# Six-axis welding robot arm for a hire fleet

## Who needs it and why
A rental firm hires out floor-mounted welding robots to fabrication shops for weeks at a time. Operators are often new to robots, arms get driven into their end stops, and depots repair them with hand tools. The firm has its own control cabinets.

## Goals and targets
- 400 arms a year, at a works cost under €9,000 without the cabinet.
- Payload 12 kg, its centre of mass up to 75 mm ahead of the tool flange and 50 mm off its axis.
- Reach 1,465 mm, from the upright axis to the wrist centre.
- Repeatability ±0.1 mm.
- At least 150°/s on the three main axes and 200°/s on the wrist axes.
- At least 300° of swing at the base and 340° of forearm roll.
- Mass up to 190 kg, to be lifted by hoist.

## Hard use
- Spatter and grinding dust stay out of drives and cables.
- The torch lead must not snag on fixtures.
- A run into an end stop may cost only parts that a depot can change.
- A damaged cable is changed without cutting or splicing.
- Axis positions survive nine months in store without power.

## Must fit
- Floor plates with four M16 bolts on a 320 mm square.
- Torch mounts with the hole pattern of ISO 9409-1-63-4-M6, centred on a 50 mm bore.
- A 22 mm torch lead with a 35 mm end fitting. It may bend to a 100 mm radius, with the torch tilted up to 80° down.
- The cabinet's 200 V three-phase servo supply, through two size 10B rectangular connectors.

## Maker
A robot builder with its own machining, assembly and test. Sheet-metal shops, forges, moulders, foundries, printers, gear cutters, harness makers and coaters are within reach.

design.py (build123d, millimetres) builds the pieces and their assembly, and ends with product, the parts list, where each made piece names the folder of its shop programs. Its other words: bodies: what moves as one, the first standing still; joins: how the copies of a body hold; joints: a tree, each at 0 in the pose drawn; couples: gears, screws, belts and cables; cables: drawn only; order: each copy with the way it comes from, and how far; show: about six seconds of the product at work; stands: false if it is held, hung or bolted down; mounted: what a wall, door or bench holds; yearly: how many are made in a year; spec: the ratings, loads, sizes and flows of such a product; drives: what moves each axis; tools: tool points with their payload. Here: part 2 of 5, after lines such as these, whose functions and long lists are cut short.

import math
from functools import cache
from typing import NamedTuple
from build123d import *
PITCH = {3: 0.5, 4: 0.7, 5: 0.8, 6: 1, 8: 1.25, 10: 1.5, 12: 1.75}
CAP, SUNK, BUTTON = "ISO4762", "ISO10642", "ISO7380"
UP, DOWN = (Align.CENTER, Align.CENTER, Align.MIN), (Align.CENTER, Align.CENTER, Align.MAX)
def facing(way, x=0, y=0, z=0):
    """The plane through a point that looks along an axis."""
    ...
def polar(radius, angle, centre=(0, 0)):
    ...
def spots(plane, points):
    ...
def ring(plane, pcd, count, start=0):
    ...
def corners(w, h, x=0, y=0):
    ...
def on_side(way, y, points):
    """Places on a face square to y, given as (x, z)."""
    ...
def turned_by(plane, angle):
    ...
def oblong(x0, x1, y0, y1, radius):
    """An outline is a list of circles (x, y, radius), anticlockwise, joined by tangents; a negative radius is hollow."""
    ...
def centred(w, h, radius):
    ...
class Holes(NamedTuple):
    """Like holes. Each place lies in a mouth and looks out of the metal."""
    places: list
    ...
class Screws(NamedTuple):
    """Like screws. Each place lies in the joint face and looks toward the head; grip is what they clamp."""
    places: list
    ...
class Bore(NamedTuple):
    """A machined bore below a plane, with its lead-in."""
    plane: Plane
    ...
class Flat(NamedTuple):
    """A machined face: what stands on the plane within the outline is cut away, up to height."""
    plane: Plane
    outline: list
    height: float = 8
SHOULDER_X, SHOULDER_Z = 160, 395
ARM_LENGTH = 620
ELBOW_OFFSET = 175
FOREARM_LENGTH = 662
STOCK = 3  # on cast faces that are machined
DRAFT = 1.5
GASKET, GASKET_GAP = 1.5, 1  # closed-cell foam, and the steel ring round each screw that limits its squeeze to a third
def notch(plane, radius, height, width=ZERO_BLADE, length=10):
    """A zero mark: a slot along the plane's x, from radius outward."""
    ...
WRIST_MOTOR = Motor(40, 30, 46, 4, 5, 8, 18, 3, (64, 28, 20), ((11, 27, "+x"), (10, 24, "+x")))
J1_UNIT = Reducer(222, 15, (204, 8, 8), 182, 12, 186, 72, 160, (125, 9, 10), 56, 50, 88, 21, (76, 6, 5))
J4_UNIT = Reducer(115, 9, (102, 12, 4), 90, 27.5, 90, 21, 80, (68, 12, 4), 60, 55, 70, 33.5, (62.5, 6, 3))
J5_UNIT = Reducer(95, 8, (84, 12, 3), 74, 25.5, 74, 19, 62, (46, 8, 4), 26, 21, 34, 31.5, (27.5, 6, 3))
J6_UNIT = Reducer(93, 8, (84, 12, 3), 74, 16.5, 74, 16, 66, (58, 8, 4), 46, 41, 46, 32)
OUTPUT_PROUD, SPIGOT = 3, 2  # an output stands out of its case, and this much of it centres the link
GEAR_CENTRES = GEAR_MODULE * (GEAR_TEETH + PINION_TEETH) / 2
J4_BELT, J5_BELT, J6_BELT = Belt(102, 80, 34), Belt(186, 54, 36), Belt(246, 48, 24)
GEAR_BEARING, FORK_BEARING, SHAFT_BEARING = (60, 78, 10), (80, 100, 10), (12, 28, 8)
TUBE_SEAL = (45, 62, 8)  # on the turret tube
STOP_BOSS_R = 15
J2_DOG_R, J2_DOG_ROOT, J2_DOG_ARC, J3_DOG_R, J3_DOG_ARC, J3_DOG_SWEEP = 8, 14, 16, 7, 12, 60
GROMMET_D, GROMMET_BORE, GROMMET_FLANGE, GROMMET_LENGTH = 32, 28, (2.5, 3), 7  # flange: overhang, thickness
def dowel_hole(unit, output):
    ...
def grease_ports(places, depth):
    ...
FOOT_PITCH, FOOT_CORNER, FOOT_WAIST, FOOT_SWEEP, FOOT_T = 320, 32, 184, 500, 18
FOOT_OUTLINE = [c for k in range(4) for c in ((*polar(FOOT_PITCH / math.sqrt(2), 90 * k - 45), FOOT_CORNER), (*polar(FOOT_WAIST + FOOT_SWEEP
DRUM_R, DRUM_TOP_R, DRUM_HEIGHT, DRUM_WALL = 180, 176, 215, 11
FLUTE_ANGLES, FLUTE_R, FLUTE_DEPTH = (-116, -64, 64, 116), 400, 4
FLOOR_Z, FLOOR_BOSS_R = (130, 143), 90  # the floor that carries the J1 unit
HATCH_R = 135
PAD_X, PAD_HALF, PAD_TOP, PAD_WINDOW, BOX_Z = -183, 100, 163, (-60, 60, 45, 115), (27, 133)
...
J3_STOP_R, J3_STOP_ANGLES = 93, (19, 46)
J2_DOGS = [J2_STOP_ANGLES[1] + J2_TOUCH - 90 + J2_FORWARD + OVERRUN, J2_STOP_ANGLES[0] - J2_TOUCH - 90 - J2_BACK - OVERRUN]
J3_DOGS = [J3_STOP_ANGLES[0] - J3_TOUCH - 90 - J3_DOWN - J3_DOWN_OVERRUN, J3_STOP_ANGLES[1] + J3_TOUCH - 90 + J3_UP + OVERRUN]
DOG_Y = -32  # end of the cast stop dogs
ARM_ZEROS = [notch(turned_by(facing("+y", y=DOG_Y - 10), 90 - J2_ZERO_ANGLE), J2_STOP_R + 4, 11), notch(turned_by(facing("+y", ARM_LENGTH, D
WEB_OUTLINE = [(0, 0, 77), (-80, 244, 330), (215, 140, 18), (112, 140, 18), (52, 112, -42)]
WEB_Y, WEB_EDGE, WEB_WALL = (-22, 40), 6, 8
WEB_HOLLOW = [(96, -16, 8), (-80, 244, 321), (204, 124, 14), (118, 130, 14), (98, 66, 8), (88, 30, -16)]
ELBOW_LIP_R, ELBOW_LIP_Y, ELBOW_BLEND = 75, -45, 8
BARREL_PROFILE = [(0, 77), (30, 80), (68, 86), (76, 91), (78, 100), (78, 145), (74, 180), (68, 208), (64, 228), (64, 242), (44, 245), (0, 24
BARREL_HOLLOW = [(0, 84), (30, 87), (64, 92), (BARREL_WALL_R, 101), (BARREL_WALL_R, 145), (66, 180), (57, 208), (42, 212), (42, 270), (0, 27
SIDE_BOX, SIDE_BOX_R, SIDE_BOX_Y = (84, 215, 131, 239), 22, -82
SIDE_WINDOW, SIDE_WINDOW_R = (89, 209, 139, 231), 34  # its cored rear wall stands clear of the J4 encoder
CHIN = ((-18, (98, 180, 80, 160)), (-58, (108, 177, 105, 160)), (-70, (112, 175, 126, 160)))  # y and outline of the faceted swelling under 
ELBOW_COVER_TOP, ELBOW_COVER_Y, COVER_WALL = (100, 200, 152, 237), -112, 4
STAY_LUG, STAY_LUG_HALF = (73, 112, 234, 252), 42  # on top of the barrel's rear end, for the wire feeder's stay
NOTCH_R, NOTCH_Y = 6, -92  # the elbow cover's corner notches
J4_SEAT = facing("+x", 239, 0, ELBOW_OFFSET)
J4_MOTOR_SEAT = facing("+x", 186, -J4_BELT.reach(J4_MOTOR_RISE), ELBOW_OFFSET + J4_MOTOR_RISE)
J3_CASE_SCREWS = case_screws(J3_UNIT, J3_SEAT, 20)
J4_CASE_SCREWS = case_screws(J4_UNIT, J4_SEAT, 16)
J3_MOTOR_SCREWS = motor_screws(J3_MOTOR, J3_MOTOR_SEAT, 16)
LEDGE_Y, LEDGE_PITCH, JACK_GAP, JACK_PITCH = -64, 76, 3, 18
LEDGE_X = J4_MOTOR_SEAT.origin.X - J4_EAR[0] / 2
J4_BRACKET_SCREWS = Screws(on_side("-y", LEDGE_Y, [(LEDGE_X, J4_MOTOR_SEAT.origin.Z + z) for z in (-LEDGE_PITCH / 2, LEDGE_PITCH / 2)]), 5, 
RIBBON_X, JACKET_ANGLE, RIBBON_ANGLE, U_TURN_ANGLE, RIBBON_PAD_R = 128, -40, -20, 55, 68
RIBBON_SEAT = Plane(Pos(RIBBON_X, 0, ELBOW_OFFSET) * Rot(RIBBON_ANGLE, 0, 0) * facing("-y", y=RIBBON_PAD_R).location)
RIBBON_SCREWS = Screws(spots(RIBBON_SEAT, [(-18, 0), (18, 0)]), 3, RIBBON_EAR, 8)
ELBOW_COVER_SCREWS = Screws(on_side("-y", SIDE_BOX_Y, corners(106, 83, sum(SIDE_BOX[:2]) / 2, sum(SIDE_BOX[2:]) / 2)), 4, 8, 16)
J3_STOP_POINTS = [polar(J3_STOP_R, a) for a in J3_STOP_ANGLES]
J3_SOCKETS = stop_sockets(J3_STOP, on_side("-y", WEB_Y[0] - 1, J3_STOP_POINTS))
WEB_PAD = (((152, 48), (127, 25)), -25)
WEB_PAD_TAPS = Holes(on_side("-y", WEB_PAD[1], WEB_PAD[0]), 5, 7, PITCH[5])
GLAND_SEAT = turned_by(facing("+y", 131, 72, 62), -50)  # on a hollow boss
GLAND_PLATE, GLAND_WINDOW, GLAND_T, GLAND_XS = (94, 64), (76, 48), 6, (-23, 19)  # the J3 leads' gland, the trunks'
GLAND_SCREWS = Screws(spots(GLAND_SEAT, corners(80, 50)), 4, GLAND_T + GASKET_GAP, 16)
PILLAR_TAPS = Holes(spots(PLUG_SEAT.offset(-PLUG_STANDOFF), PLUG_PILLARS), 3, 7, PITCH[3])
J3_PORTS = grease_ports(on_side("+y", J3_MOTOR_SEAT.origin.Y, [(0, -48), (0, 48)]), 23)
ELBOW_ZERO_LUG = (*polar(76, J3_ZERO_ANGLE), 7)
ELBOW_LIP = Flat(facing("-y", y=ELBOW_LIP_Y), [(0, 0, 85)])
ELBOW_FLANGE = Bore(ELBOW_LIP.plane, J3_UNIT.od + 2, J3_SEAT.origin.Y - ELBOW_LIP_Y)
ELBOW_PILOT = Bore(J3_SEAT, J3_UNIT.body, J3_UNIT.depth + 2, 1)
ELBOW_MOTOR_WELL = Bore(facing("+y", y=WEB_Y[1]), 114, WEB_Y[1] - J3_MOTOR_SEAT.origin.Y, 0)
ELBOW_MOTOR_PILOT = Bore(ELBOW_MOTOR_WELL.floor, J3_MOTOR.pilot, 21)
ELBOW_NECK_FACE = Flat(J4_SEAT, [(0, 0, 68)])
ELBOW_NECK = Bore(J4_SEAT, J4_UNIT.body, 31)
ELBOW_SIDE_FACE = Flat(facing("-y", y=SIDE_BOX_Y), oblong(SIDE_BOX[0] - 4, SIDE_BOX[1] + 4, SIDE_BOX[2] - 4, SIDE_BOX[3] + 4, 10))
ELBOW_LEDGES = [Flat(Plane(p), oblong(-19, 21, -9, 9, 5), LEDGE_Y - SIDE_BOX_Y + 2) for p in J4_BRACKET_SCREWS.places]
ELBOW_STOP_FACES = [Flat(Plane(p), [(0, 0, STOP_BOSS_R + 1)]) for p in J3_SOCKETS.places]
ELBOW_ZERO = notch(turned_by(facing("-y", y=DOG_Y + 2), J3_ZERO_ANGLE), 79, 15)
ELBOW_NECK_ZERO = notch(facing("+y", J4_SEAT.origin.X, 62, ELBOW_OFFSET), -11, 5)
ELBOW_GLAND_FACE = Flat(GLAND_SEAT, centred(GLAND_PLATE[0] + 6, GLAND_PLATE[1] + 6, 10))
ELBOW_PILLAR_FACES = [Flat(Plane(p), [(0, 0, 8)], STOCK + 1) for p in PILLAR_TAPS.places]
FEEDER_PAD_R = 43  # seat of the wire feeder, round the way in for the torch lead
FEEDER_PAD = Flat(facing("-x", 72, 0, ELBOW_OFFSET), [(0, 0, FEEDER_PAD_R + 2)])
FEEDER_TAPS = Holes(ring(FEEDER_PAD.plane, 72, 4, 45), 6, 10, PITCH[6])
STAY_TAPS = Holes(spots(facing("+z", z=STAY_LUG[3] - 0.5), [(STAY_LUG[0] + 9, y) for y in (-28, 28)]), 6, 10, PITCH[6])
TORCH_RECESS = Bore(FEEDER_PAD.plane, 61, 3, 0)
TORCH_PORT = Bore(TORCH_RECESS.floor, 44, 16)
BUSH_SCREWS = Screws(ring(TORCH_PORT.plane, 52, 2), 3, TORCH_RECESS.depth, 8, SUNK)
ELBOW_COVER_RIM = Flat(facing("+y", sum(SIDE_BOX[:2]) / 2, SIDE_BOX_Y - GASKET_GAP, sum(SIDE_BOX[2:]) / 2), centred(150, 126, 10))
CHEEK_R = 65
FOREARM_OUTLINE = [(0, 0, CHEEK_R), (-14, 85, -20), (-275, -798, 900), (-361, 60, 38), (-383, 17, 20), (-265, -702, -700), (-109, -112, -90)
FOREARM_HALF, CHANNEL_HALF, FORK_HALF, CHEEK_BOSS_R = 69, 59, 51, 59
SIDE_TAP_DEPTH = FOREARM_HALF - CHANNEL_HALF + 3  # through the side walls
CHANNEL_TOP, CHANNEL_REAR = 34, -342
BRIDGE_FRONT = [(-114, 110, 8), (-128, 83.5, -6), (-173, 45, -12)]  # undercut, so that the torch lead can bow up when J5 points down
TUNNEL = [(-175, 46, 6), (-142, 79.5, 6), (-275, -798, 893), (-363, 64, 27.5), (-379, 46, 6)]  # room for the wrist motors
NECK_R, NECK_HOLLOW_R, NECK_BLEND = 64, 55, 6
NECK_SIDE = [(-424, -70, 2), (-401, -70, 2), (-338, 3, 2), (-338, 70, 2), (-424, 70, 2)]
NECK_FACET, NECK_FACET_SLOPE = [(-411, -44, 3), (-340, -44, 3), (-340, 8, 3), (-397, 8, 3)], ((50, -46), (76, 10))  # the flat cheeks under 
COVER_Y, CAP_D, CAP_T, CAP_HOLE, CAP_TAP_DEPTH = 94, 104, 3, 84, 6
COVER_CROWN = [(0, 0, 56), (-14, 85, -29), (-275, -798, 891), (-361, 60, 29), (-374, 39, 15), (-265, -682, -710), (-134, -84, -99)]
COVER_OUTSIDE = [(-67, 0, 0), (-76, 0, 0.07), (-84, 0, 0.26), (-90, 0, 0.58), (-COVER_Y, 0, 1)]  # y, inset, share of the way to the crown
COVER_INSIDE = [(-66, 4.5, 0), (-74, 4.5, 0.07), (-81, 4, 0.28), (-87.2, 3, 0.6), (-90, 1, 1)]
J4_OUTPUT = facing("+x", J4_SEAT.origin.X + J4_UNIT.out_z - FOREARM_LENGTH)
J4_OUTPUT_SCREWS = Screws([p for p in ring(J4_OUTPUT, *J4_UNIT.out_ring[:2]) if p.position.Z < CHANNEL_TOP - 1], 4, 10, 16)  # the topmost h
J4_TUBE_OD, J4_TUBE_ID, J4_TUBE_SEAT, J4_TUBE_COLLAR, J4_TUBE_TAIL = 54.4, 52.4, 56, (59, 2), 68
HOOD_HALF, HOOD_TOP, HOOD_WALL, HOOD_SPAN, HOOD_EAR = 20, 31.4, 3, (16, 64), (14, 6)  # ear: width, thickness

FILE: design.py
TIE, TIE_SEAT, TIE_Z = (3.6, 1.2), 49, -81  # grips the leads on the guide's tail: width, thickness; diameter of its groove
TIE_PLAY = 0.2  # each side
# The tail ends in the ribbon's reel. The ribbon goes in through a slit under a tongue, which two ties draw down on it; in the hollow behind the slit its cores part and turn forward to their jackets
REEL_Z, REEL_LENGTH, REEL_TIE_PITCH = RIBBON_X - FOREARM_LENGTH - J4_OUTPUT.origin.X, 42, 34
REEL_HOLLOW_R, REEL_RELIEF, JACKET_Z = 22.5, 12, -96
SLIT_ANGLE, SLIT_R, SLIT_LENGTH, SLIT_LIP = 150, 21.3, 9, 8  # where the slit leaves the hollow, and its middle there; lip: radius over which the ribbon comes out
REEL_TIE_ZS = [REEL_Z + side * REEL_TIE_PITCH / 2 - TIE[0] / 2 for side in (-1, 1)]
GUIDE_TAIL = REEL_LENGTH / 2 - REEL_Z
FOREARM_NECK_FACE = Flat(facing("-x", J4_SEAT.origin.X + 1 - FOREARM_LENGTH), [(0, 0, NECK_R + 4)])
FOREARM_SKIRT = Bore(FOREARM_NECK_FACE.plane, J4_UNIT.od + 2, 13)
FOREARM_NOSE = Bore(FOREARM_SKIRT.floor, J4_UNIT.nose + 2, J4_UNIT.out_z - 14 - SPIGOT, 0)
FOREARM_SPIGOT = Bore(FOREARM_NOSE.floor, J4_UNIT.out_d, SPIGOT)
FOREARM_TUBE = Bore(FOREARM_SPIGOT.floor, J4_TUBE_SEAT, J4_OUTPUT_SCREWS.grip + 1)
FOREARM_BACK_FACE = Flat(J4_OUTPUT.offset(J4_OUTPUT_SCREWS.grip), [(0, 0, 38.5)], 6.3)
FOREARM_SIDES = [Flat(facing(way, -168, y, 0), centred(490, 230, 10)) for way, y in (("-y", -FOREARM_HALF), ("+y", FOREARM_HALF))]
FOREARM_ZEROS = [notch(turned_by(facing("+y", FOREARM_NECK_FACE.plane.origin.X, ELBOW_NECK_ZERO.plane.origin.Y), 180), -9, 5), notch(facing("+y", y=CHANNEL_HALF - 2), CHEEK_R - 1.5, 14)]  # J4, J5
J5_SEAT = facing("-y", y=FORK_HALF)
J5_CASE_SCREWS = case_screws(J5_UNIT, J5_SEAT, 14)
FORK_FLOAT = 0.3  # each side of the outer ring: the J5 unit alone locates the wrist
FORK_BEARING_BORE = Bore(facing("-y", y=-FOREARM_HALF), FORK_BEARING[1], FORK_BEARING[2] + 2 * FORK_FLOAT)
FORK_PASSAGE = Bore(FORK_BEARING_BORE.floor, J5_UNIT.od + 1, 10, 0)
FORK_SEAT = Flat(J5_SEAT, [(0, 0, J5_UNIT.od / 2 + 0.5)], 5)
FORK_PILOT = Bore(J5_SEAT, J5_UNIT.body, FOREARM_HALF - FORK_HALF + 1, 0)
RETAINER_T, RETAINER_RING, RETAINER_EAR = 2, (93, 106), 4  # the ears stand clear of the near cover's cored wall
RETAINER_SCREWS = Screws(ring(FORK_BEARING_BORE.plane, 109, 3), 3, RETAINER_T, 8, BUTTON)
MOTOR_Z = 64  # the motors stand 3.5 clear of the tunnel's cast floor
J5_BELT_Y, J6_BELT_Y = 82, 80  # the J6 belt lies further in, where its lower strand passes the sloping wall of its cover
J5_MOTOR_SEAT = turned_by(facing("+y", -J5_BELT.reach(MOTOR_Z), FOREARM_HALF, MOTOR_Z), 180)
J6_MOTOR_SEAT = facing("-y", -J6_BELT.reach(MOTOR_Z), -FOREARM_HALF, MOTOR_Z)
J5_BELT_PLANE = Plane((0, J5_BELT_Y, 0), (J5_MOTOR_SEAT.origin.X, 0, MOTOR_Z), (0, 1, 0))
J6_BELT_PLANE = Plane((0, -J6_BELT_Y, 0), (J6_MOTOR_SEAT.origin.X, 0, MOTOR_Z), (0, -1, 0))
J5_PULLEY_SCREWS = Screws(ring(J5_BELT_PLANE.offset(FORK_HALF + J5_UNIT.end_z - J5_BELT_Y), *J5_UNIT.end_ring[:2]), 3, 4.7, 10)
MOTOR_WINDOW, MOTOR_PLATE, MOTOR_PLATE_T, SLOT_TRAVEL = (-25, 40, -22, 22), (-43, 58, -24, 24), 5, 6
MOTOR_PLATE_POINTS = corners(84, 28, 7.5)
J5_MOTOR_SCREWS, J6_MOTOR_SCREWS = (motor_screws(WRIST_MOTOR, seat, 10) for seat in (J5_MOTOR_SEAT, J6_MOTOR_SEAT))
J5_PLATE_SCREWS, J6_PLATE_SCREWS = (Screws(spots(seat, MOTOR_PLATE_POINTS), 4, MOTOR_PLATE_T, 12, BUTTON) for seat in (J5_MOTOR_SEAT, J6_MOTOR_SEAT))
COVER_POINTS, COVER_BOSS_R = [(-72, -17), (-160, 2), (-270, 10), (-388, 13), (-382, 76), (-104, 73)], 7
NEAR_COVER_SCREWS, FAR_COVER_SCREWS = (Screws(on_side(way, s * FOREARM_HALF, COVER_POINTS), 4, 12, 20) for way, s in (("-y", -1), ("+y", 1)))
SIDE_COVER_HOLES = NEAR_COVER_SCREWS.holes(COVER_Y - FOREARM_HALF - NEAR_COVER_SCREWS.grip)
COVER_RIM = Flat(facing("+y", -168, -FOREARM_HALF - GASKET_GAP, 0), centred(490, 230, 10))
CAP_SEAT = Bore(facing("-y", y=-COVER_Y), CAP_D + 0.4, 1.5, 0)
FAR_CAP_SEAT = facing("+y", y=COVER_Y - CAP_SEAT.depth)
NEAR_CAP_SCREWS, FAR_CAP_SCREWS = (Screws(ring(seat, 94, 4, 45), 3, CAP_T, 6, SUNK) for seat in (CAP_SEAT.floor, FAR_CAP_SEAT))
LEAD_SEAT = facing("-z", -362, 0, CHANNEL_TOP)
LEAD_PORT = Holes([LEAD_SEAT.offset(2).location], GROMMET_D, 10, bore=(38, 2))
GUIDE_SCREWS = Screws(spots(LEAD_SEAT.offset(CHANNEL_TOP - HOOD_TOP), [(0, -28), (0, 28)]), 4, HOOD_EAR[1], 12, BUTTON)
GUIDE_SEATS = [Flat(Plane(p), [(0, 0, 8)], STOCK + 1) for p in GUIDE_SCREWS.places]
GUIDE_TAPS = GUIDE_SCREWS.taps(10)

# ---------------------------------------------------------------- wrist

WRIST_R, WRIST_NOSE_R, WRIST_NEAR, WRIST_FRONT = 50, 47, -38, 70
# The torch lead cuts J5's corner in a slot that is open to the rear, and goes on through the wrist tube, whose belled mouth stands well ahead of the J5 axis
SLOT_FLOOR, SLOT_NEAR, SLOT_FAR = 25.5, -19, 23.5
WRIST_SLOT = Flat(facing("-x", SLOT_FLOOR), oblong(SLOT_NEAR, SLOT_FAR, -60, 60, 10), SLOT_FLOOR + WRIST_R + 1)
WRIST_TUBE_OD, WRIST_TUBE_ID, WRIST_TUBE_SEAT, WRIST_TUBE_COLLAR, WRIST_TUBE_LENGTH = 39.8, 37, (42, 4), (44, 2), 70
# The J6 unit lies on the J6 axis and carries the tool flange. The bevel gears drive its input, so that its ratio divides their backlash. Seats, drives and fastenings in the wrist
J5_OUTPUT = turned_by(J5_SEAT.offset(J5_UNIT.out_z), 22.5)
J5_OUTPUT_SCREWS = Screws(ring(J5_OUTPUT, *J5_UNIT.out_ring[:2]), 4, J5_OUTPUT.origin.Y - SLOT_FAR, 16)
WRIST_DOWEL_HOLE = dowel_hole(J5_UNIT, J5_OUTPUT)._replace(depth=J5_OUTPUT_SCREWS.grip)  # through: the dowel goes in from the slot
WRIST_FAR_RELIEF = Flat(facing("+y", y=38.5), oblong(-60, 50, -60, 60, 10), 12)
WRIST_NOSE_RELIEF = Flat(facing("+y", y=WRIST_NOSE_R - 2), oblong(36, 62, -26, 26, 10), 4)  # passes the far cheek's boss
WRIST_ZERO = notch(WRIST_NOSE_RELIEF.plane, 56, 4, length=12)  # J5 and J6
WRIST_FAR_FACE = Flat(facing("+y", y=J5_OUTPUT.origin.Y + SPIGOT), oblong(-60, 38.5, -60, 60, 10))
WRIST_SPIGOT = Bore(WRIST_FAR_FACE.plane, J5_UNIT.out_d, SPIGOT)
WRIST_NEAR_FACE = Flat(facing("-y", y=WRIST_NEAR), [(0, 0, WRIST_R + 1)], 12)
CHAMBER_FLOOR = 23  # from the wrist centre
WRIST_CHAMBER = Bore(WRIST_NEAR_FACE.plane, 76, -WRIST_NEAR - CHAMBER_FLOOR)
CUP_PLUG = (8, 3, 0.8)  # DIN 443: closes the way to a J5 output screw; diameter, height, wall
WRIST_ACCESS = Holes([p * Pos(0, 0, J5_OUTPUT.origin.Y + CHAMBER_FLOOR) for p in J5_OUTPUT_SCREWS.places], CUP_PLUG[0], CHAMBER_FLOOR + SLOT_NEAR, reamed=True)
WRIST_FRONT_FACE = Flat(facing("+x", WRIST_FRONT), [(0, 0, WRIST_NOSE_R + 3)])
WRIST_PILOT = Bore(WRIST_FRONT_FACE.plane, J6_UNIT.body, J6_UNIT.depth + 0.5)
WRIST_THROAT = Bore(WRIST_PILOT.floor, 61, WRIST_PILOT.floor.origin.X - SLOT_FLOOR - WRIST_TUBE_SEAT[1], 0)
WRIST_TUBE_PORT = Bore(WRIST_THROAT.floor, *WRIST_TUBE_SEAT)
WRIST_PORTS = [grease_ports([facing("-x", -WRIST_R, -30.5).location], 14), grease_ports([facing("+z", 42, 0, WRIST_NOSE_R).location], 19)]  # fill, vent
J6_SEAT = turned_by(WRIST_FRONT_FACE.plane, 180 / J6_UNIT.case_ring[1])
J6_CASE_SCREWS = case_screws(J6_UNIT, J6_SEAT, 14)
J6_OUTPUT = WRIST_FRONT_FACE.plane.offset(J6_UNIT.out_z)
RING_AXIS, RING_HUB, RING_FLAT = facing("+x"), (58, 12), 0.5  # the ring bevel's hub on the J6 unit's input; depth of the flats for its set screws
RING_SEAT = WRIST_FRONT - J6_UNIT.end_z
RING_SCREW_SEATS = [facing(way, RING_SEAT + 7).offset(J6_UNIT.shaft / 2 - RING_FLAT) for way in ("+y", "+z")]
TRUNNION_LENGTH, TRUNNION_PILOT, TRUNNION_BODY, TRUNNION_SHOULDER = FOREARM_HALF + WRIST_NEAR, 3, (95, 19), 85
TRUNNION_SCREWS = Screws(ring(WRIST_NEAR_FACE.plane, 87, 8, 22.5), 3, 13, 20)
SHAFT_SPACER = (SHAFT_BEARING[0] + 0.1, 16, 16)
TRUNNION_SHOULDERS = [SHAFT_BEARING[2] - TRUNNION_PILOT + z for z in (0, SHAFT_SPACER[2])]
SHAFT_BEARING_SEATS = [WRIST_NEAR_FACE.plane.offset(z) for z in (-TRUNNION_PILOT, TRUNNION_SHOULDERS[1])]
SHAFT_NUT = (SHAFT_BEARING[0], 1, 18, 6)  # ISO 4035: thread, pitch, across flats, height
TOOL_D, TOOL_PLATE_T, TOOL_SPIGOT = 74, 11, 50
TOOL_PCD = 63  # the holes of ISO 9409-1-63-4-M6; the tool is centred on the spigot
FLANGE_SCREWS = Screws(ring(J6_OUTPUT, *J6_UNIT.out_ring[:2], 180 / J6_UNIT.out_ring[1]), 4, 7, 14)
TOOL_CORD, TOOL_GROOVE = (39.5, 1.5), (42.3, 1.9, 4)  # O-ring that keeps the bevel gears' grease from creeping along the tube: bore, cord; diameter, width, z
TOOL_ZERO = notch(Plane.XY, TOOL_D / 2 - 2, TOOL_PLATE_T + 1)
TOOL_FACE = Plane.XY.offset(TOOL_PLATE_T)
TOOL_TAPS = Holes(ring(TOOL_FACE, TOOL_PCD, 4, 45), 6, 7, PITCH[6])
TOOL_DOWEL = Holes(ring(TOOL_FACE, TOOL_PCD, 1, 90), 6, 7, reamed=True)

# ---------------------------------------------------------------- modelling helpers


def segments(outline, inset=0):
    """An outline as (start, middle, end) for arcs and (start, None, end) for lines."""
    circles = [(x, y, r - inset) for x, y, r in outline]
    pairs = list(zip(circles, circles[1:] + circles[:1]))
    normals = [math.degrees(math.atan2(b[1] - a[1], b[0] - a[0]) - math.acos((a[2] - b[2]) / math.dist(a[:2], b[:2]))) for a, b in pairs]
    out = []
    for (a, b), before, after in zip(pairs, normals[-1:] + normals, normals):
        sweep = (after - before) % 360 if a[2] > 0 else -((before - after) % 360)
        if a[2]:
            out.append((polar(a[2], before, a), polar(a[2], before + sweep / 2, a), polar(a[2], after, a)))
        out.append((polar(a[2], after, a), None, polar(b[2], after, b)))
    return out


def shape(outline, inset=0, plane=Plane.XY):
    """The face inside an outline."""
    if len(outline) == 1:
        x, y, r = outline[0]
        return plane * Face(Wire.make_circle(r - inset, Plane((x, y, 0))))
    return plane * Face(Wire([Edge.make_three_point_arc(a, m, b) if m else Edge.make_line(a, b) for a, m, b in segments(outline, inset)]))


def drafted(outline, levels, widest=0, draft=DRAFT, inset=0, plane=Plane.ZX):
    """A body between levels that narrows both ways from the widest one. By default the levels are y and the outline is (x, z)."""
    if plane == Plane.ZX:
        plane, levels, widest = Plane.XZ, [-y for y in levels], -widest
    levels = sorted({*levels, *([widest] if min(levels) < widest < max(levels) else [])})
    return Solid.make_loft([shape(outline, inset + abs(h - widest) * math.tan(math.radians(draft)), plane.offset(h)).outer_wire() for h in levels], ruled=True)


def turned(profile, plane=Plane.XY, radius=0):
    """A body of revolution about a plane's normal, from (radius, height) corners; radius rounds the blunt ones."""
    with BuildPart() as body:
        with BuildSketch(Plane.XZ) as half:
            Polygon(*profile, align=None)
            if radius:
                blunt = [b for a, b, c in zip(profile, profile[1:], profile[2:]) if min(math.dist(a, b), math.dist(b, c)) > radius and b[0]]
                fillet(half.vertices().filter_by(lambda v: any(math.dist((v.X, v.Y), p) < 0.01 for p in blunt)), radius)
        revolve(axis=Axis.Z)
    return body.part.solid().transform_shape(plane.reverse_transform)


def sleeve(bore, outside, z0, z1, edge=0):
    """Profile of a ring, with its outer edges broken."""
    r = outside / 2
    rim = [(r - edge, z0), (r, z0 + edge), (r, z1 - edge), (r - edge, z1)] if edge else [(r, z0), (r, z1)]
    return [(bore / 2, z0), *rim, (bore / 2, z1)]


def skin(steps, *bands):
    """A closed body through smooth loops, each in two halves. Bands of loops meet in creases; steps spaces the points of every loop alike."""
    n = len(steps)

    def half(loop, a, b):
        p, length = [Vector(q) for q in loop], sum(steps[a:b])
        ways = [(p[(k + 1) % n] - p[k - 1]) * length / (steps[k % n] + steps[k - 1]) for k in (a, b)]
        return Edge.make_spline([p[k % n] for k in range(a, b + 1)], ways, parameters=[sum(steps[a:k]) / length for k in range(a, b + 1)], scale=False)

    halves = ((0, n // 2), (n // 2, n))
    sides = [face for band in bands for face in Shell.make_loft([Wire([half(loop, *h) for h in halves]) for loop in band]).faces()]
    ends = [Face(Wire([half(loop, *h) for h in halves])) for loop in (bands[0][0], bands[-1][-1])]
    return Solid(Shell(sides + ends)).fix()


def rounded_at(body, y, radius):
    """The body with the edges of its face at y rounded."""
    return body.fillet(radius, body.edges().filter_by(lambda e: abs(e.bounding_box().min.Y - y) < 0.01 and abs(e.bounding_box().max.Y - y) < 0.01))


def blended(a, b, radius):
    """Two bodies as one, with a fillet where they meet."""
    both = (a + b).solid()
    return both.fillet(radius, [e for e in both.edges() if all(Vertex(e @ t).distance_to(s.shell()) < 0.02 for t in (0.3, 0.7) for s in (a, b))])


def cutters(feature):
    """The room that a machined feature takes out of the metal."""
    if isinstance(feature, Flat):
        return [Solid.extrude(shape(feature.outline, 0, feature.plane), feature.plane.z_dir * feature.height)]
    r = feature.d / 2
    if isinstance(feature, Bore):
        mouth = [(r + feature.lead, 0), (r, -feature.lead)] if feature.lead else [(r, 0)]
        return [turned([(0, 0), *mouth, (r, -feature.depth), (0, -feature.depth)], feature.plane)]
    mouth = [(r, 0)]
    if feature.bore:
        mouth = [(feature.bore[0] / 2, 0), (feature.bore[0] / 2, -feature.bore[1]), (r, -feature.bore[1])]
    if feature.sink:
        mouth = [(feature.sink / 2, 0), (r, r - feature.sink / 2)]
    pilot = [(feature.drill / 2, -feature.depth), (feature.drill / 2, -feature.drill_depth)] if feature.pitch else []
    tool = turned([(0, 0), *mouth, (r, -feature.depth), *pilot, (0, -feature.drill_depth)])
    return [place * tool for place in feature.places]


def machine(*features):
    """Cuts faces, bores and holes out of the part that is being built."""
    add([tool for feature in features for tool in cutters(feature)], mode=Mode.SUBTRACT)


# ---------------------------------------------------------------- base


@cache
def base_pattern():
    """The outside as cast, drawn upward from the sole."""
    top, upright = DRUM_HEIGHT + STOCK, dict(widest=-STOCK, plane=Plane.XY)
    with BuildPart() as drum:
        add(turned([(0, 10), (DRUM_R, 10), (DRUM_TOP_R, top), (0, top)]))
        with Locations(*[(*polar(DRUM_R + FLUTE_R - FLUTE_DEPTH, a), 10) for a in FLUTE_ANGLES]):
            Cone(FLUTE_R, FLUTE_R + DRUM_R - DRUM_TOP_R, top - 10, align=UP, mode=Mode.SUBTRACT)
    with BuildPart() as base:
        add(drafted(FOOT_OUTLINE, (-STOCK, FOOT_T), **upright))
        fillet(base.edges().group_by(Axis.Z)[-1], 3)
        add(drum.part)
        for stock, height in ((0, PAD_TOP), (STOCK, PAD_BAND[1] - 1)):  # pad of the connector box
            add(drafted(oblong(PAD_X - 2 - stock, -120, -PAD_HALF - 3, PAD_HALF + 3, 6), (-STOCK, height), draft=1, **upright))
        add(drafted(oblong(*POST, POST_CORNER), (BOX_Z[1] + 4, POST_TOP + STOCK), widest=BOX_Z[1] + 4, plane=Plane.XY))  # post of the J1 stop
        for x, y in LIFT_POINTS:
            add(drafted([(x, y, LIFT_BOSS[0])], (10, LIFT_BOSS[1]), widest=10, draft=5, plane=Plane.XY))
        boss = J1_FACE_Z + SPIGOT + STOCK
        add(turned([(0, boss), (FLOOR_BOSS_R - 2, boss), (FLOOR_BOSS_R + 3, FLOOR_Z[1]), (DRUM_TOP_R - DRUM_WALL - 8, FLOOR_Z[1]), (DRUM_TOP_R - DRUM_WALL - 1, FLOOR_Z[1] + 7), (DRUM_TOP_R - DRUM_WALL + 1, top), (0, top)]), mode=Mode.SUBTRACT)
    return base.part


@cache
def base_core():
    """The room under the floor, with the cable window to the rear."""
    inside, boss = DRUM_R - DRUM_WALL, J1_FACE_Z - J1_OUTPUT_SCREWS.grip - STOCK
    with BuildPart() as core:
        add(turned([(0, -40), (HATCH_R - 3, -40), (HATCH_R, -STOCK), (HATCH_R, FOOT_T - 4), (inside - 8, FOOT_T - 2), (inside, FOOT_T + 6), (inside - 3, FLOOR_Z[0] - 7), (inside - 10, FLOOR_Z[0]), (FLOOR_BOSS_R + 3, FLOOR_Z[0]), (FLOOR_BOSS_R - 2, boss), (0, boss)]))
        with BuildSketch(Plane.YZ.offset(-HATCH_R)):
            add(shape(oblong(*PAD_WINDOW, 15)))
        extrude(amount=PAD_X + HATCH_R - 8)
        add(turned([(0, 0), (10, 0), (12, -28), (0, -28)], Plane(BASE_CLAMP_SCREW.places[0])), mode=Mode.SUBTRACT)
        add(turned([(0, DRAIN_BOSS[0]), DRAIN_BOSS[::-1], (DRAIN_BOSS[1] + 2, DRUM_R), (0, DRUM_R)], DRAIN_LINE), mode=Mode.SUBTRACT)
    return core.part

def make_base():
    with BuildPart() as base:
        add(base_pattern())
        add(base_core(), mode=Mode.SUBTRACT)
        machine(BASE_SOLE, BASE_UNDERSIDE, BASE_RIM, BASE_BOSS, BASE_POST, BASE_PAD)
        machine(BASE_HATCH, BASE_SPIGOT, BASE_COLLAR, BASE_TUBE, BASE_ZERO, POST_WELL)
        machine(ANCHOR_HOLES, WEEP_HOLES, DOWEL_HOLES, LIFT_HOLES, J1_OUTPUT_SCREWS.holes(), BOTTOM_TAPS, BOX_SCREWS.taps(), EARTH_SCREW.taps(FOOT_T), BASE_CLAMP_SCREW.taps())
        machine(POST_SOCKET, dowel_hole(J1_UNIT, J1_OUTPUT), DRAIN_PORT, DRAIN_OUTLET)
    return base.part


def box_outline(inset, foot, end):
    """The box from the side, as (x, z), between its foot and its end; both are measured outward."""
    top, bottom = (BOX_END.from_local_coords((0, s * (BOX_END_HEIGHT / 2 - inset), end - 6)) for s in (-1, 1))
    knee = [p.X + (p.Z - z) / math.tan(math.radians(BOX_TILT)) for p, z in ((top, BOX_Z[1] - inset), (bottom, BOX_Z[0] + inset))]
    x, inward = BOX_FOOT.origin.X + foot - 6, BOX_END.y_dir * 6
    top, bottom = top + inward, bottom - inward
    return [(x, BOX_Z[0] + inset + 6, 6), (x, BOX_Z[1] - inset - 6, 6), (knee[0] + 4, BOX_Z[1] - inset + 30, -30), (top.X, top.Z, 6), (bottom.X, bottom.Z, 6), (knee[1] + 3, BOX_Z[0] + inset + 20, 20)]


@cache
def box_pattern():
    with BuildPart() as box:
        add(drafted(box_outline(0, STOCK + 2, STOCK + 2), (-BOX_WIDTH / 2, BOX_WIDTH / 2), draft=1, inset=-1))
    return box.part


@cache
def box_core():
    half = BOX_WIDTH / 2 - BOX_WALL
    with BuildPart() as core:
        add(drafted(box_outline(BOX_WALL, 2.5 - BOX_FOOT_T, -9), (-half, half), draft=1, inset=-1))
        for face in BOX_SPOT_FACES:
            add(turned([(0, -5), (BOX_BOSS_R + 1, -5), (BOX_BOSS_R, 2), (0, 2)], face.plane), mode=Mode.SUBTRACT)
        y0, y1, z0, z1 = BOX_WINDOW
        add(drafted(oblong(PAD_X - 20, PAD_X + 30, BOX_FOOT.origin.Z + z0 + STOCK, BOX_FOOT.origin.Z + z1 - STOCK, 5), (y0 + STOCK, y1 - STOCK)))
        mouth = [BOX_END.from_local_coords((0, s * (BOX_END_HEIGHT / 2 - BOX_LIP - 5), h)) for s, h in ((1, -16), (-1, -16), (-1, 28), (1, 28))]
        add(drafted([(p.X, p.Z, 5) for p in mouth], (BOX_LIP - BOX_WIDTH / 2, BOX_WIDTH / 2 - BOX_LIP), draft=1))
    return core.part


def make_connector_box():
    with BuildPart() as box:
        add(box_pattern())
        add(box_core(), mode=Mode.SUBTRACT)
        machine(*BOX_FACES, *BOX_SPOT_FACES, BOX_PORT)
        machine(BOX_SCREWS.holes(), PLATE_SCREWS.taps(), BATTERY_SCREWS.taps(BOX_FOOT_T), BOND_SCREW.taps(BOX_FOOT_T))
    return box.part


# ---------------------------------------------------------------- turret

SHOULDER_AXIS = facing("+y", SHOULDER_X, 0, SHOULDER_Z)


def neck_body(wall=0, deck=None):
    """The turret's neck, lofted through level sections, blended into the deck, and dished beside the lower arm."""
    turns = [2 * math.pi * (k + 0.5) / 16 for k in range(4, 20)]
    full = lambda v: math.copysign(abs(v) ** (2 / NECK_FULLNESS), v)
    section = lambda z, x0, x1, half: [((x0 + x1) / 2 + (x1 - x0) / 2 * full(math.cos(t)), half * full(math.sin(t)), z) for t in turns]
    first = section(*NECK_ROWS[2])
    loops = [section(z, x0 + 1.4 * wall, x1 - wall, half - wall) for z, x0, x1, half in NECK_ROWS]
    body = skin([math.dist(a, b) ** 0.5 for a, b in zip(first, first[1:] + first[:1])], loops)
    with BuildPart() as neck:
        add(blended(deck, body, DECK_BLEND) if deck else body)
        add(turned([(r and r + 0.5 * wall, wall - y) for r, y in NECK_DISH], SHOULDER_AXIS, 18), mode=Mode.SUBTRACT)
    return neck.part


def nose_body():
    """The lug that carries the nose pin."""
    (foot, top), (below, above) = NOSE_Z, NOSE_EDGES
    section = lambda x: [(x - below, foot + below, below), (x - above, top - above, above), (NOSE_ROOT, top - above, above), (NOSE_ROOT, foot + below, below)]
    rows = sorted({(side * y, x) for y, x in NOSE_PLAN for side in (-1, 1)})
    return Solid.make_loft([shape(section(x), abs(y) * math.tan(math.radians(DRAFT)), Plane.XZ.offset(y)).outer_wire() for y, x in rows], ruled=True)


@cache
def turret_pattern():
    """The outside as cast, parted at y = 0."""
    deck = turned([(0, DECK_PROFILE[0][1]), *DECK_PROFILE], radius=8)
    with BuildPart() as neck:
        add(neck_body(deck=deck))
        split(bisect_by=Plane.XZ.offset(-NECK_BACK), keep=Keep.TOP)
    with BuildPart() as motor_pad:
        add(drafted(oblong(*MOTOR_PAD, 6), (0, MOTOR_PAD_Y)))
        Cylinder(DECK_PROFILE[3][0] - 2, 400, align=UP, mode=Mode.INTERSECT)
    with BuildPart() as turret:
        add(deck)
        add(neck.part)
        add(turned(SHOULDER_PROFILE, SHOULDER_AXIS, 5))
        add(drafted(PEDESTAL, PEDESTAL_Y))
        add(motor_pad.part)
        add(nose_body())
        add(drafted(oblong(RIM_BLOCK[1] - STOCK - 1, -100, RIM_BLOCK[2] - 0.5, RIM_BLOCK[3] + 0.5, 2), (-RIM_BLOCK_HALF, RIM_BLOCK_HALF), draft=1))
        add(drafted(oblong(*RIM_PAD, 4), (RIM_PAD_Y - STOCK, -135), widest=-135))
        add(drafted([(x, z, 8) for x, z in HOSE_PAD_POINTS], (HOSE_PAD_Y, -172), widest=-172, draft=3))
        add(drafted(oblong(*ZERO_PAD, 4), (ZERO_PAD_Y, 0)))
        add(drafted([ZERO_LUG], (-9, 12), draft=8))
        for x, z in J2_STOP_POINTS:
            add(drafted([(x, z, STOP_BOSS_R)], (J2_STOP_Y - STOCK, 14), draft=1, inset=-0.5))
        add(drafted(oblong(*LOOP_PAD, 3), (-LOOP_PAD_Y, 0), plane=LOOP_PAD_PLANE))
        add(drafted([(x, z, 8) for x, z in NECK_PAD_POINTS], (NECK_PAD_Y, -30), widest=-30, draft=3))
        add(turned(SHOULDER_RECESS, SHOULDER_AXIS), mode=Mode.SUBTRACT)
        add(drafted([PEDESTAL_POCKET], (16, PEDESTAL_Y[1] + 1), widest=PEDESTAL_Y[1] + 1, draft=2), mode=Mode.SUBTRACT)
    return turret.part


@cache
def turret_cores():
    """Under the deck; through the shoulder; in the neck."""
    r, z = GEAR_ROOM
    px, py = polar(GEAR_CENTRES, MOTOR_ANGLE)
    bearing, seal = GEAR_BEARING[1] / 2 - STOCK, TUBE_SEAL[1] / 2 - STOCK
    with BuildPart() as deck:
        add(turned([(0, 172), (166, 190), DECK_PROFILE[0], (r, DECK_PROFILE[0][1]), (r - 1, z - 6), (r - 7, z), (bearing, z), (bearing - 1, z + 7), (seal, z + 7), (seal - 1, z + 16), (TUBE_WAY_R, z + 16), (TUBE_WAY_R, MOTOR_PAD[3] + 4), (0, MOTOR_PAD[3] + 4)]))
        add(turned(DECK_HOLLOW))
        with Locations((px, py, PINION_WAY[1])):
            Cylinder(PINION_WAY[0], MOTOR_PAD[3] - PINION_WAY[1], align=UP)
        with Locations((px, py + 52, DECK_HOLLOW[0][1] + 20)):
            Box(70, 24, 62, align=UP)
    flange, pilot, motor = (b.d / 2 - STOCK for b in (SHOULDER_FLANGE, SHOULDER_PILOT, SHOULDER_MOTOR_PILOT))
    with BuildPart() as shoulder:
        add(turned([(0, -60), (flange - 3, -60), (flange, -22), (flange - 1, -1), (pilot, -1), (pilot - 1, 23), (motor, 23), (motor, 47), (motor - 2, 75), (0, 75)], SHOULDER_AXIS))
    with BuildPart() as neck:
        add(neck_body(NECK_WALL))
        with Locations((0, 0, DECK_PROFILE[-1][1] + 2)):
            Box(500, 300, 100, align=DOWN, mode=Mode.SUBTRACT)
        with Locations((0, 2, 0)):
            Box(400, 200, MOTOR_PAD[3] + 2, align=(Align.CENTER, Align.MIN, Align.MIN), mode=Mode.SUBTRACT)
        add(turned(sleeve(0, 2 * max(SHOULDER_PROFILE)[0] + 8, -100, 100), SHOULDER_AXIS), mode=Mode.SUBTRACT)
        with Locations((PEDESTAL[0][0] - 12, 0, 0)):
            Box(400, 200, 600, align=(Align.MIN, Align.CENTER, Align.MIN), mode=Mode.SUBTRACT)
        add(turned([(0, z), (48, z), (44, z + 18), (36, z + 24), (0, z + 24)]), mode=Mode.SUBTRACT)  # boss of the bearing and the seal
        add(drafted([(-4, 403, 15), NECK_NOTCH], (-25, 40), widest=0, draft=3))
        add(turned([(0, 0), (8.5, 0), (8.5, -16), (0, -16)], Plane(NECK_CLAMP_SCREW.places[0])), mode=Mode.SUBTRACT)
    return deck.part, shoulder.part, neck.part


def make_turret():
    with BuildPart() as turret:
        add(turret_pattern())
        for core in turret_cores():
            add(core, mode=Mode.SUBTRACT)
        machine(TURRET_SOLE, TURRET_MOTOR_FACE, SHOULDER_LIP, SHOULDER_MOTOR_FACE, TURRET_RIM_PAD, TURRET_BLOCK_FACE)
        machine(*TURRET_STOP_FACES, TURRET_ZERO, SHOULDER_ZERO)
        machine(TURRET_PILOT, TURRET_BEARING, TURRET_SEAL, TURRET_MOTOR_PILOT, SHOULDER_FLANGE, SHOULDER_MOTOR_PILOT)
        machine(TURRET_RELIEF, SHOULDER_PILOT, NOSE_SOCKET, J2_SOCKETS)
        machine(J1_CASE_SCREWS.taps(), J2_CASE_SCREWS.taps(), J1_MOTOR_SCREWS.taps(), J2_MOTOR_SCREWS.taps(), RIM_BLOCK_SCREWS.taps(), RIM_BRACKET_SCREWS.taps(), NECK_CLAMP_SCREW.taps(), LOOP_BRACKET_SCREWS.taps(), *TURRET_TAPS, J1_PORTS, J2_PORTS)
    return turret.part


# ---------------------------------------------------------------- lower arm


def arm_body(*bands):
    """A loft through the arm's outline, drawn in by its own amount at each level."""
    around = list(zip(ARM_OUTLINE[-1:] + ARM_OUTLINE, ARM_OUTLINE, ARM_OUTLINE[1:] + ARM_OUTLINE[:1]))

    def loop(y, inset, share):
        points = []
        for a, (x, z, crown), b in around:
            along = (Vector(x - a[0], z - a[1]).normalized() + Vector(b[0] - x, b[1] - z).normalized()).normalized()
            p = Vector(x, z) + Vector(-along.Y, along.X) * (inset + share * crown)
            points.append((p.X, y + ARM_CROWN_FALL * share * p.X / ARM_LENGTH, p.Y))
        return points

    return skin([math.dist(p[:2], b[:2]) for _, p, b in around], *[[loop(*level) for level in band] for band in bands])


@cache
def arm_pattern():
    """The outside as cast, parted just in front of its back."""
    with BuildPart() as arm:
        add(arm_body(ARM_FLANK[:2], ARM_FLANK[1:], ARM_CROWN))
        for (x, r, end, unit), spigot in zip(SKIRTS, ARM_SPIGOTS):
            inside, floor = unit.nose / 2 + 2 - STOCK, spigot.floor.origin.Y + STOCK + 1
            add(turned([(0, ARM_PARTING), (r, ARM_PARTING), (r - 1.5, end + STOCK), (inside, end + STOCK), (inside - 1.5, floor), (0, floor)], facing("+y", x)))
        for angle, behind in zip(J2_DOGS, (J2_DOG_ARC, -J2_DOG_ARC)):
            first, last = sorted((angle, angle + behind))
            root, tip = (SKIRTS[0][1] + 3, J2_DOG_ROOT), (J2_STOP_R, J2_DOG_R + 0.5)
            add(drafted([(*polar(r, a), size) for (r, size), a in ((root, first), (tip, first), (tip, last), (root, last))], (ARM_PARTING - 8, DOG_Y), widest=ARM_PARTING))
        for angle, behind in zip(J3_DOGS, (-J3_DOG_ARC, J3_DOG_ARC)):
            first, middle, last = (polar(J3_STOP_R, a, (ARM_LENGTH, 0)) for a in sorted((angle, angle + behind, angle + 2 * behind)))
            hollow = polar(J3_STOP_R - J3_DOG_R - J3_DOG_SWEEP - 0.5, angle + behind, (ARM_LENGTH, 0))
            add(drafted([*((*at, J3_DOG_R + 0.5) for at in (first, middle, last)), (*hollow, -J3_DOG_SWEEP)], (ARM_PARTING - 12, DOG_Y), widest=ARM_PARTING))
        for points, y in ARM_PADS:
            add(drafted([(x, z, 11) for x, z in points], (y, y + 8), widest=y + 8, draft=15))
    return arm.part


@cache
def arm_core():
    """The hollow, the two pockets and the doors between them."""
    floor = POCKET_Y - STOCK
    with BuildPart() as core:
        add(arm_body(ARM_HOLLOW))
        add(drafted(ARM_CORE_SPAN, (-170, -50), draft=0), mode=Mode.INTERSECT)
        for pocket, well, (start, end) in zip((SHOULDER_POCKET, ELBOW_POCKET), ARM_SCREW_WELLS, POCKET_DOORS):
            add(drafted(pocket, (-195, floor), widest=-148, draft=1.2, inset=-2))
            add(turned([(0, STOCK + 1), (well.d / 2 - STOCK, STOCK + 1), (well.d / 2 - STOCK - 1, STOCK - well.depth), (0, STOCK - well.depth)], well.plane))
            way = Vector(end[0] - start[0], 0, end[1] - start[1])
            add(Solid.make_cylinder(DOOR_R, way.length, Plane((start[0], -118, start[1]), z_dir=way)))
    return core.part


def make_lower_arm():
    with BuildPart() as arm:
        add(arm_pattern())
        add(arm_core(), mode=Mode.SUBTRACT)
        machine(*ARM_SKIRT_FACES, *ARM_POCKET_FLOORS)
        machine(*ARM_NOSE_BORES, *ARM_SCREW_WELLS, ARM_PORTS, *ARM_ZEROS)
        machine(*ARM_SPIGOTS)
        machine(*ARM_RING_RECESSES, *ARM_DOWEL_HOLES, *ARM_DRAINS)
        machine(J2_OUTPUT_SCREWS.holes(), J3_OUTPUT_SCREWS.holes(), *[s.taps() for s in HUB_SCREWS], POCKET_BRACKET_SCREWS.taps(), ARM_PAD_TAPS, POCKET_DRAINS)
    return arm.part


# ---------------------------------------------------------------- elbow

BARREL_AXIS = facing("+x", z=ELBOW_OFFSET)


def chin_body(wall=0):
    return Solid.make_loft([shape(oblong(*box, 11), wall, Plane.XZ.offset(-y - wall)).outer_wire() for y, box in CHIN], ruled=True)


@cache
def elbow_pattern():
    """The outside as cast, parted at y = 0."""
    web = drafted(WEB_OUTLINE, WEB_Y)
    for y in WEB_Y:
        web = rounded_at(web, y, WEB_EDGE)
    with BuildPart() as lip_blend:
        r, y = ELBOW_LIP_R - 1, WEB_Y[0]
        add(turned(sleeve(0, 2 * (r + ELBOW_BLEND), y - ELBOW_BLEND, y + WEB_EDGE), facing("+y")))
        with Locations(facing("+y", y=y - ELBOW_BLEND + 0.2)):
            Torus(r + ELBOW_BLEND, ELBOW_BLEND, mode=Mode.SUBTRACT)
        add(drafted(WEB_OUTLINE, (y - ELBOW_BLEND, y + WEB_EDGE), widest=y + WEB_EDGE, draft=3, inset=1), mode=Mode.INTERSECT)
    with BuildPart() as elbow:
        barrel = blended(turned(BARREL_PROFILE, BARREL_AXIS, 9), web, ELBOW_BLEND)
        add(blended(barrel, drafted(oblong(*SIDE_BOX, SIDE_BOX_R), (SIDE_BOX_Y - STOCK, 0), draft=1, inset=-1.5), ELBOW_BLEND))
        add(chin_body())
        add(drafted([(0, 0, ELBOW_LIP_R)], (ELBOW_LIP_Y - STOCK, -8), widest=-8))
        add(lip_blend.part)
        add(drafted(oblong(*STAY_LUG, 2), (-STAY_LUG_HALF, STAY_LUG_HALF), draft=1))
        add(drafted([ELBOW_ZERO_LUG], (ELBOW_LIP_Y + 2, 8), draft=2))
        for x, z in J3_STOP_POINTS:
            add(drafted([(x, z, STOP_BOSS_R)], (WEB_Y[0] - STOCK - 1, 18), draft=1))
        add(turned([(0, STOCK + 1), (FEEDER_PAD_R - 2, STOCK), (FEEDER_PAD_R, 0), (FEEDER_PAD_R + 1, -12), (0, -12)], FEEDER_PAD.plane))
        add(drafted([(x, z, 10) for x, z in WEB_PAD[0]], (WEB_PAD[1], WEB_Y[0] + 2), widest=WEB_Y[0] + 2, draft=15))
        foot = WEB_Y[1] - 10 - GLAND_SEAT.origin.Y
        add(drafted(centred(*GLAND_PLATE, 8), (foot, STOCK), widest=foot, inset=-1.5, plane=GLAND_SEAT))
    return elbow.part


@cache
def elbow_cores():
    """The barrel, the side box and the web in one; the J3 bore."""
    with BuildPart() as body:
        add(drafted(WEB_HOLLOW, (WEB_Y[0] + WEB_WALL, WEB_Y[1] - WEB_WALL)))
        for face in ELBOW_PILLAR_FACES:
            add(turned([(0, -8), (8, -8), (6, STOCK), (0, STOCK)], face.plane), mode=Mode.SUBTRACT)
        add(turned(BARREL_HOLLOW, BARREL_AXIS))
        add(drafted(oblong(*SIDE_WINDOW, SIDE_WINDOW_R), (SIDE_BOX_Y - 30, -20), widest=SIDE_BOX_Y, draft=1))
        add(chin_body(WEB_WALL))
        add(drafted(centred(*GLAND_WINDOW, 12), (-58, 28), draft=1, plane=GLAND_SEAT))
        for place in J4_BRACKET_SCREWS.places:
            z = place.position.Z
            span = sorted(z + math.copysign(1, z - J4_MOTOR_SEAT.origin.Z) * d for d in (-6.5, 30))
            add(drafted(oblong(LEDGE_X - 14, LEDGE_X + 14, *span, 4), (LEDGE_Y - STOCK, LEDGE_Y + 16), draft=0), mode=Mode.SUBTRACT)
        add(drafted(centred(46, 14, 5), (-8, 0), widest=-8, draft=10, inset=-1.5, plane=RIBBON_SEAT), mode=Mode.SUBTRACT)
    flange, pilot, motor, well = (b.d / 2 - STOCK for b in (ELBOW_FLANGE, ELBOW_PILOT, ELBOW_MOTOR_PILOT, ELBOW_MOTOR_WELL))
    with BuildPart() as hub:
        add(turned([(0, -75), (flange - 3, -75), (flange, -48), (flange - 1, -31), (pilot, -31), (pilot - 1, -1), (motor, -1), (motor, 25), (well - 1, 25), (well, 40), (well - 3, 66), (0, 66)], facing("+y")))
    return body.part, hub.part

def make_elbow_housing():
    with BuildPart() as elbow:
        add(elbow_pattern())
        for core in elbow_cores():
            add(core, mode=Mode.SUBTRACT)
        machine(ELBOW_LIP, ELBOW_NECK_FACE, ELBOW_SIDE_FACE, ELBOW_GLAND_FACE, *ELBOW_PILLAR_FACES, FEEDER_PAD)
        machine(ELBOW_FLANGE, ELBOW_MOTOR_WELL, ELBOW_NECK, *ELBOW_LEDGES, *ELBOW_STOP_FACES, TORCH_RECESS, ELBOW_ZERO, ELBOW_NECK_ZERO)
        machine(ELBOW_PILOT, ELBOW_MOTOR_PILOT, TORCH_PORT, J3_SOCKETS)
        machine(J3_CASE_SCREWS.taps(), J4_CASE_SCREWS.taps(), J3_MOTOR_SCREWS.taps(), J4_BRACKET_SCREWS.taps(), ELBOW_COVER_SCREWS.taps(), RIBBON_SCREWS.taps(), GLAND_SCREWS.taps(), PILLAR_TAPS, BUSH_SCREWS.taps(), WEB_PAD_TAPS, J3_PORTS, FEEDER_TAPS, STAY_TAPS)
    return elbow.part


ELBOW_COVER_HOLES = ELBOW_COVER_SCREWS.holes(2)


def hood(wall):
    rim = ELBOW_COVER_RIM.plane.origin.Y
    levels = ((rim + STOCK + wall, SIDE_BOX, SIDE_BOX_R, -0.3), (rim - 5, SIDE_BOX, SIDE_BOX_R, 0.3), (ELBOW_COVER_Y + wall, ELBOW_COVER_TOP, 18, 0))
    return rounded_at(Solid.make_loft([shape(oblong(*box, r), inset + 1.25 * wall, Plane.XZ.offset(-y)).outer_wire() for y, box, r, inset in levels], ruled=True), ELBOW_COVER_Y + wall, 5 - wall / 2)


def corner_notches(radius, levels, widest):
    """From each cover screw out through its corner."""
    centre = ELBOW_COVER_RIM.plane.origin
    points = [(p.position.X, p.position.Z) for p in ELBOW_COVER_SCREWS.places]
    return [drafted([(x, z, radius), (x + math.copysign(12, x - centre.X), z + math.copysign(12, z - centre.Z), radius + 4)], levels, widest, 2) for x, z in points]


@cache
def elbow_cover_pattern():
    with BuildPart() as cover:
        add(hood(0))
        add(corner_notches(NOTCH_R, (ELBOW_COVER_Y - 1, NOTCH_Y), ELBOW_COVER_Y), mode=Mode.SUBTRACT)
    return cover.part


@cache
def elbow_cover_core():
    with BuildPart() as core:
        add(hood(COVER_WALL))
        add(corner_notches(NOTCH_R + COVER_WALL, (ELBOW_COVER_Y, SIDE_BOX_Y + 10), ELBOW_COVER_Y), mode=Mode.SUBTRACT)
    return core.part


def make_elbow_cover():
    with BuildPart() as cover:
        add(elbow_cover_pattern())
        add(elbow_cover_core(), mode=Mode.SUBTRACT)
        machine(ELBOW_COVER_RIM, ELBOW_COVER_HOLES)
    return cover.part


# ---------------------------------------------------------------- forearm


@cache
def forearm_pattern():
    """The outside as cast, parted at y = 0."""
    half = FOREARM_HALF + STOCK
    with BuildPart() as neck:
        add(turned(sleeve(0, 2 * NECK_R, -440, -320), facing("+x")))
        add(drafted(NECK_SIDE, (-70, 70), draft=1, inset=-1), mode=Mode.INTERSECT)
    with BuildPart() as facets:
        with BuildSketch(Plane.YZ):
            Polygon(*NECK_FACET_SLOPE, *((-y, z) for y, z in NECK_FACET_SLOPE[::-1]), align=None)
        extrude(amount=-FOREARM_LENGTH)
        for outline in (NECK_FACET, NECK_SIDE):
            add(drafted(outline, (-FOREARM_HALF + 1, FOREARM_HALF - 1), draft=1), mode=Mode.INTERSECT)
    with BuildPart() as forearm:
        add(blended(drafted(FOREARM_OUTLINE, (-half, half), draft=1, inset=-1.2), neck.part.solid(), NECK_BLEND))
        add(facets.part)
    return forearm.part


@cache
def forearm_cores():
    """The open channel with the fork and both bores; the motors' tunnel with its two windows."""
    plate = FOREARM_BACK_FACE.plane.origin.X + STOCK
    channel = [(CHANNEL_REAR + 8, -90, 8), (90, -90, 8), (90, 110, 8), *BRIDGE_FRONT, (CHANNEL_REAR + 8, CHANNEL_TOP - 9, 8)]
    with BuildPart() as throat:
        add(turned([(0, plate), (NECK_HOLLOW_R - 6, plate), (NECK_HOLLOW_R, plate + 6), (NECK_HOLLOW_R, CHANNEL_REAR + 20), (0, CHANNEL_REAR + 20)], facing("+x")))
        split(bisect_by=Plane.XY.offset(CHANNEL_TOP - 0.5), keep=Keep.BOTTOM)
    with BuildPart() as fork:
        add(drafted(channel, (-CHANNEL_HALF, CHANNEL_HALF), draft=1))
        for way, face in (("-y", FORK_HALF), ("+y", FORK_HALF - STOCK)):
            add(turned([(0, face), (CHEEK_BOSS_R - 3, face), (CHEEK_BOSS_R, CHANNEL_HALF + 1), (0, CHANNEL_HALF + 1)], facing(way)), mode=Mode.SUBTRACT)
        add(throat.part)
        for seat in GUIDE_SEATS:
            add(turned([(0, -5), (7, -5), (6, STOCK - 1), (0, STOCK - 1)], seat.plane), mode=Mode.SUBTRACT)
        near, far = FORK_PASSAGE.d / 2 - STOCK, FORK_PILOT.d / 2 - STOCK
        add(turned([(0, -95), (near - 2, -95), (near, -72), (near, -40), (far, 40), (far, 72), (far - 2, 95), (0, 95)], facing("+y")))
        skirt, tube = FOREARM_NOSE.d / 2 - STOCK, FOREARM_TUBE.d / 2 - STOCK
        add(turned([(0, -458), (skirt, -450), (skirt, -408), (tube, -407), (tube, plate + 5), (0, plate + 5)], facing("+x")))
    with BuildPart() as tunnel:
        add(drafted(TUNNEL, (-CHANNEL_HALF, CHANNEL_HALF), draft=1, inset=-0.5))
        for seat in (J5_MOTOR_SEAT, J6_MOTOR_SEAT):
            add(drafted(oblong(*MOTOR_WINDOW, 4), (-14, 28), widest=STOCK, inset=-0.5, plane=seat))
    return fork.part, tunnel.part


def make_forearm():
    with BuildPart() as forearm:
        add(forearm_pattern())
        for core in forearm_cores():
            add(core, mode=Mode.SUBTRACT)
        machine(*FOREARM_SIDES, FOREARM_NECK_FACE, FOREARM_BACK_FACE, FORK_SEAT)
        machine(FOREARM_SKIRT, FOREARM_SPIGOT, FOREARM_TUBE, FORK_BEARING_BORE, FORK_PILOT)
        machine(FOREARM_NOSE, FORK_PASSAGE, *FOREARM_ZEROS, *GUIDE_SEATS)
        machine(J4_OUTPUT_SCREWS.holes(), J5_CASE_SCREWS.taps(), RETAINER_SCREWS.taps(), J5_PLATE_SCREWS.taps(SIDE_TAP_DEPTH), J6_PLATE_SCREWS.taps(SIDE_TAP_DEPTH), NEAR_COVER_SCREWS.taps(SIDE_TAP_DEPTH), FAR_COVER_SCREWS.taps(SIDE_TAP_DEPTH), LEAD_PORT, GUIDE_TAPS)
    return forearm.part


def side_dish(levels):
    """A loft from the forearm's outline at the rim to the flat of the cover's crown."""
    between = lambda share: [[a + share * (b - a) for a, b in zip(rim, crown)] for rim, crown in zip(FOREARM_OUTLINE, COVER_CROWN)]
    return Solid.make_loft([shape(between(share), inset, Plane.XZ.offset(-y)).outer_wire() for y, inset, share in levels])


@cache
def side_cover_pattern():
    """The near cover as cast: a dish over the belt."""
    return side_dish(COVER_OUTSIDE)


@cache
def side_cover_core():
    """The room for the belt, with the opening under the cap. Each screw boss runs out into the wall."""
    wall = shape(FOREARM_OUTLINE).outer_wire()
    with BuildPart() as core:
        add(side_dish(COVER_INSIDE))
        for x, z in COVER_POINTS:
            foot, _ = wall.closest_points((x, z, 0))
            add(drafted([(x, z, COVER_BOSS_R + 0.5), (foot.X, foot.Y, COVER_BOSS_R + 1)], (-COVER_Y, 5 - FOREARM_HALF), widest=-COVER_Y), mode=Mode.SUBTRACT)
        add(turned([(0, COVER_Y - 5), (CAP_D / 2 - 1, COVER_Y - 5), (CAP_D / 2 + 1, COVER_Y - 3), (0, COVER_Y - 3)], facing("-y")), mode=Mode.SUBTRACT)
        add(drafted([(0, 0, CAP_HOLE / 2 + 1)], (-COVER_Y - 10, -COVER_Y + 12), widest=-COVER_Y + 12, draft=4))
    return core.part


@cache
def make_near_cover():
    with BuildPart() as cover:
        add(side_cover_pattern())
        add(side_cover_core(), mode=Mode.SUBTRACT)
        machine(COVER_RIM, CAP_SEAT)
        machine(SIDE_COVER_HOLES, NEAR_CAP_SCREWS.taps(CAP_TAP_DEPTH))
    return cover.part


def make_far_cover():
    with BuildPart() as cover:
        add(make_near_cover())
        mirror(about=Plane.XZ, mode=Mode.REPLACE)
    return cover.part


# ---------------------------------------------------------------- wrist


@cache
def wrist_pattern():
    """A barrel on J5 and a nose on J6, parted at y = 0."""
    front = WRIST_FRONT + STOCK
    with BuildPart() as wrist:
        add(drafted([(0, 0, WRIST_R)], (WRIST_NEAR - STOCK, WRIST_FAR_FACE.plane.origin.Y + STOCK), draft=2))
        add(turned([(0, 0), (34, 0), (WRIST_NOSE_R, 38), (WRIST_NOSE_R, front), (38, front + 2), (0, front + 2)], facing("+x"), 6))
        add(turned([(0, 12), (28, 12), (24, STOCK - WRIST_CHAMBER.depth), (0, STOCK - WRIST_CHAMBER.depth)], WRIST_CHAMBER.plane), mode=Mode.SUBTRACT)
    return wrist.part


@cache
def wrist_cores():
    """The nose's bore; the slot."""
    pilot, throat = (b.d / 2 - STOCK for b in (WRIST_PILOT, WRIST_THROAT))
    floor, seat = (b.floor.origin.X + STOCK for b in (WRIST_THROAT, WRIST_PILOT))
    with BuildPart() as nose:
        add(turned([(0, floor), (throat - 4, floor), (throat, seat), (pilot, seat), (pilot, 100), (0, 107)], facing("+x")))
    with BuildPart() as slot:
        add(drafted(oblong(-72, SLOT_FLOOR - STOCK, -64, 64, 6), (SLOT_NEAR + STOCK, SLOT_FAR - STOCK)))
    return nose.part, slot.part
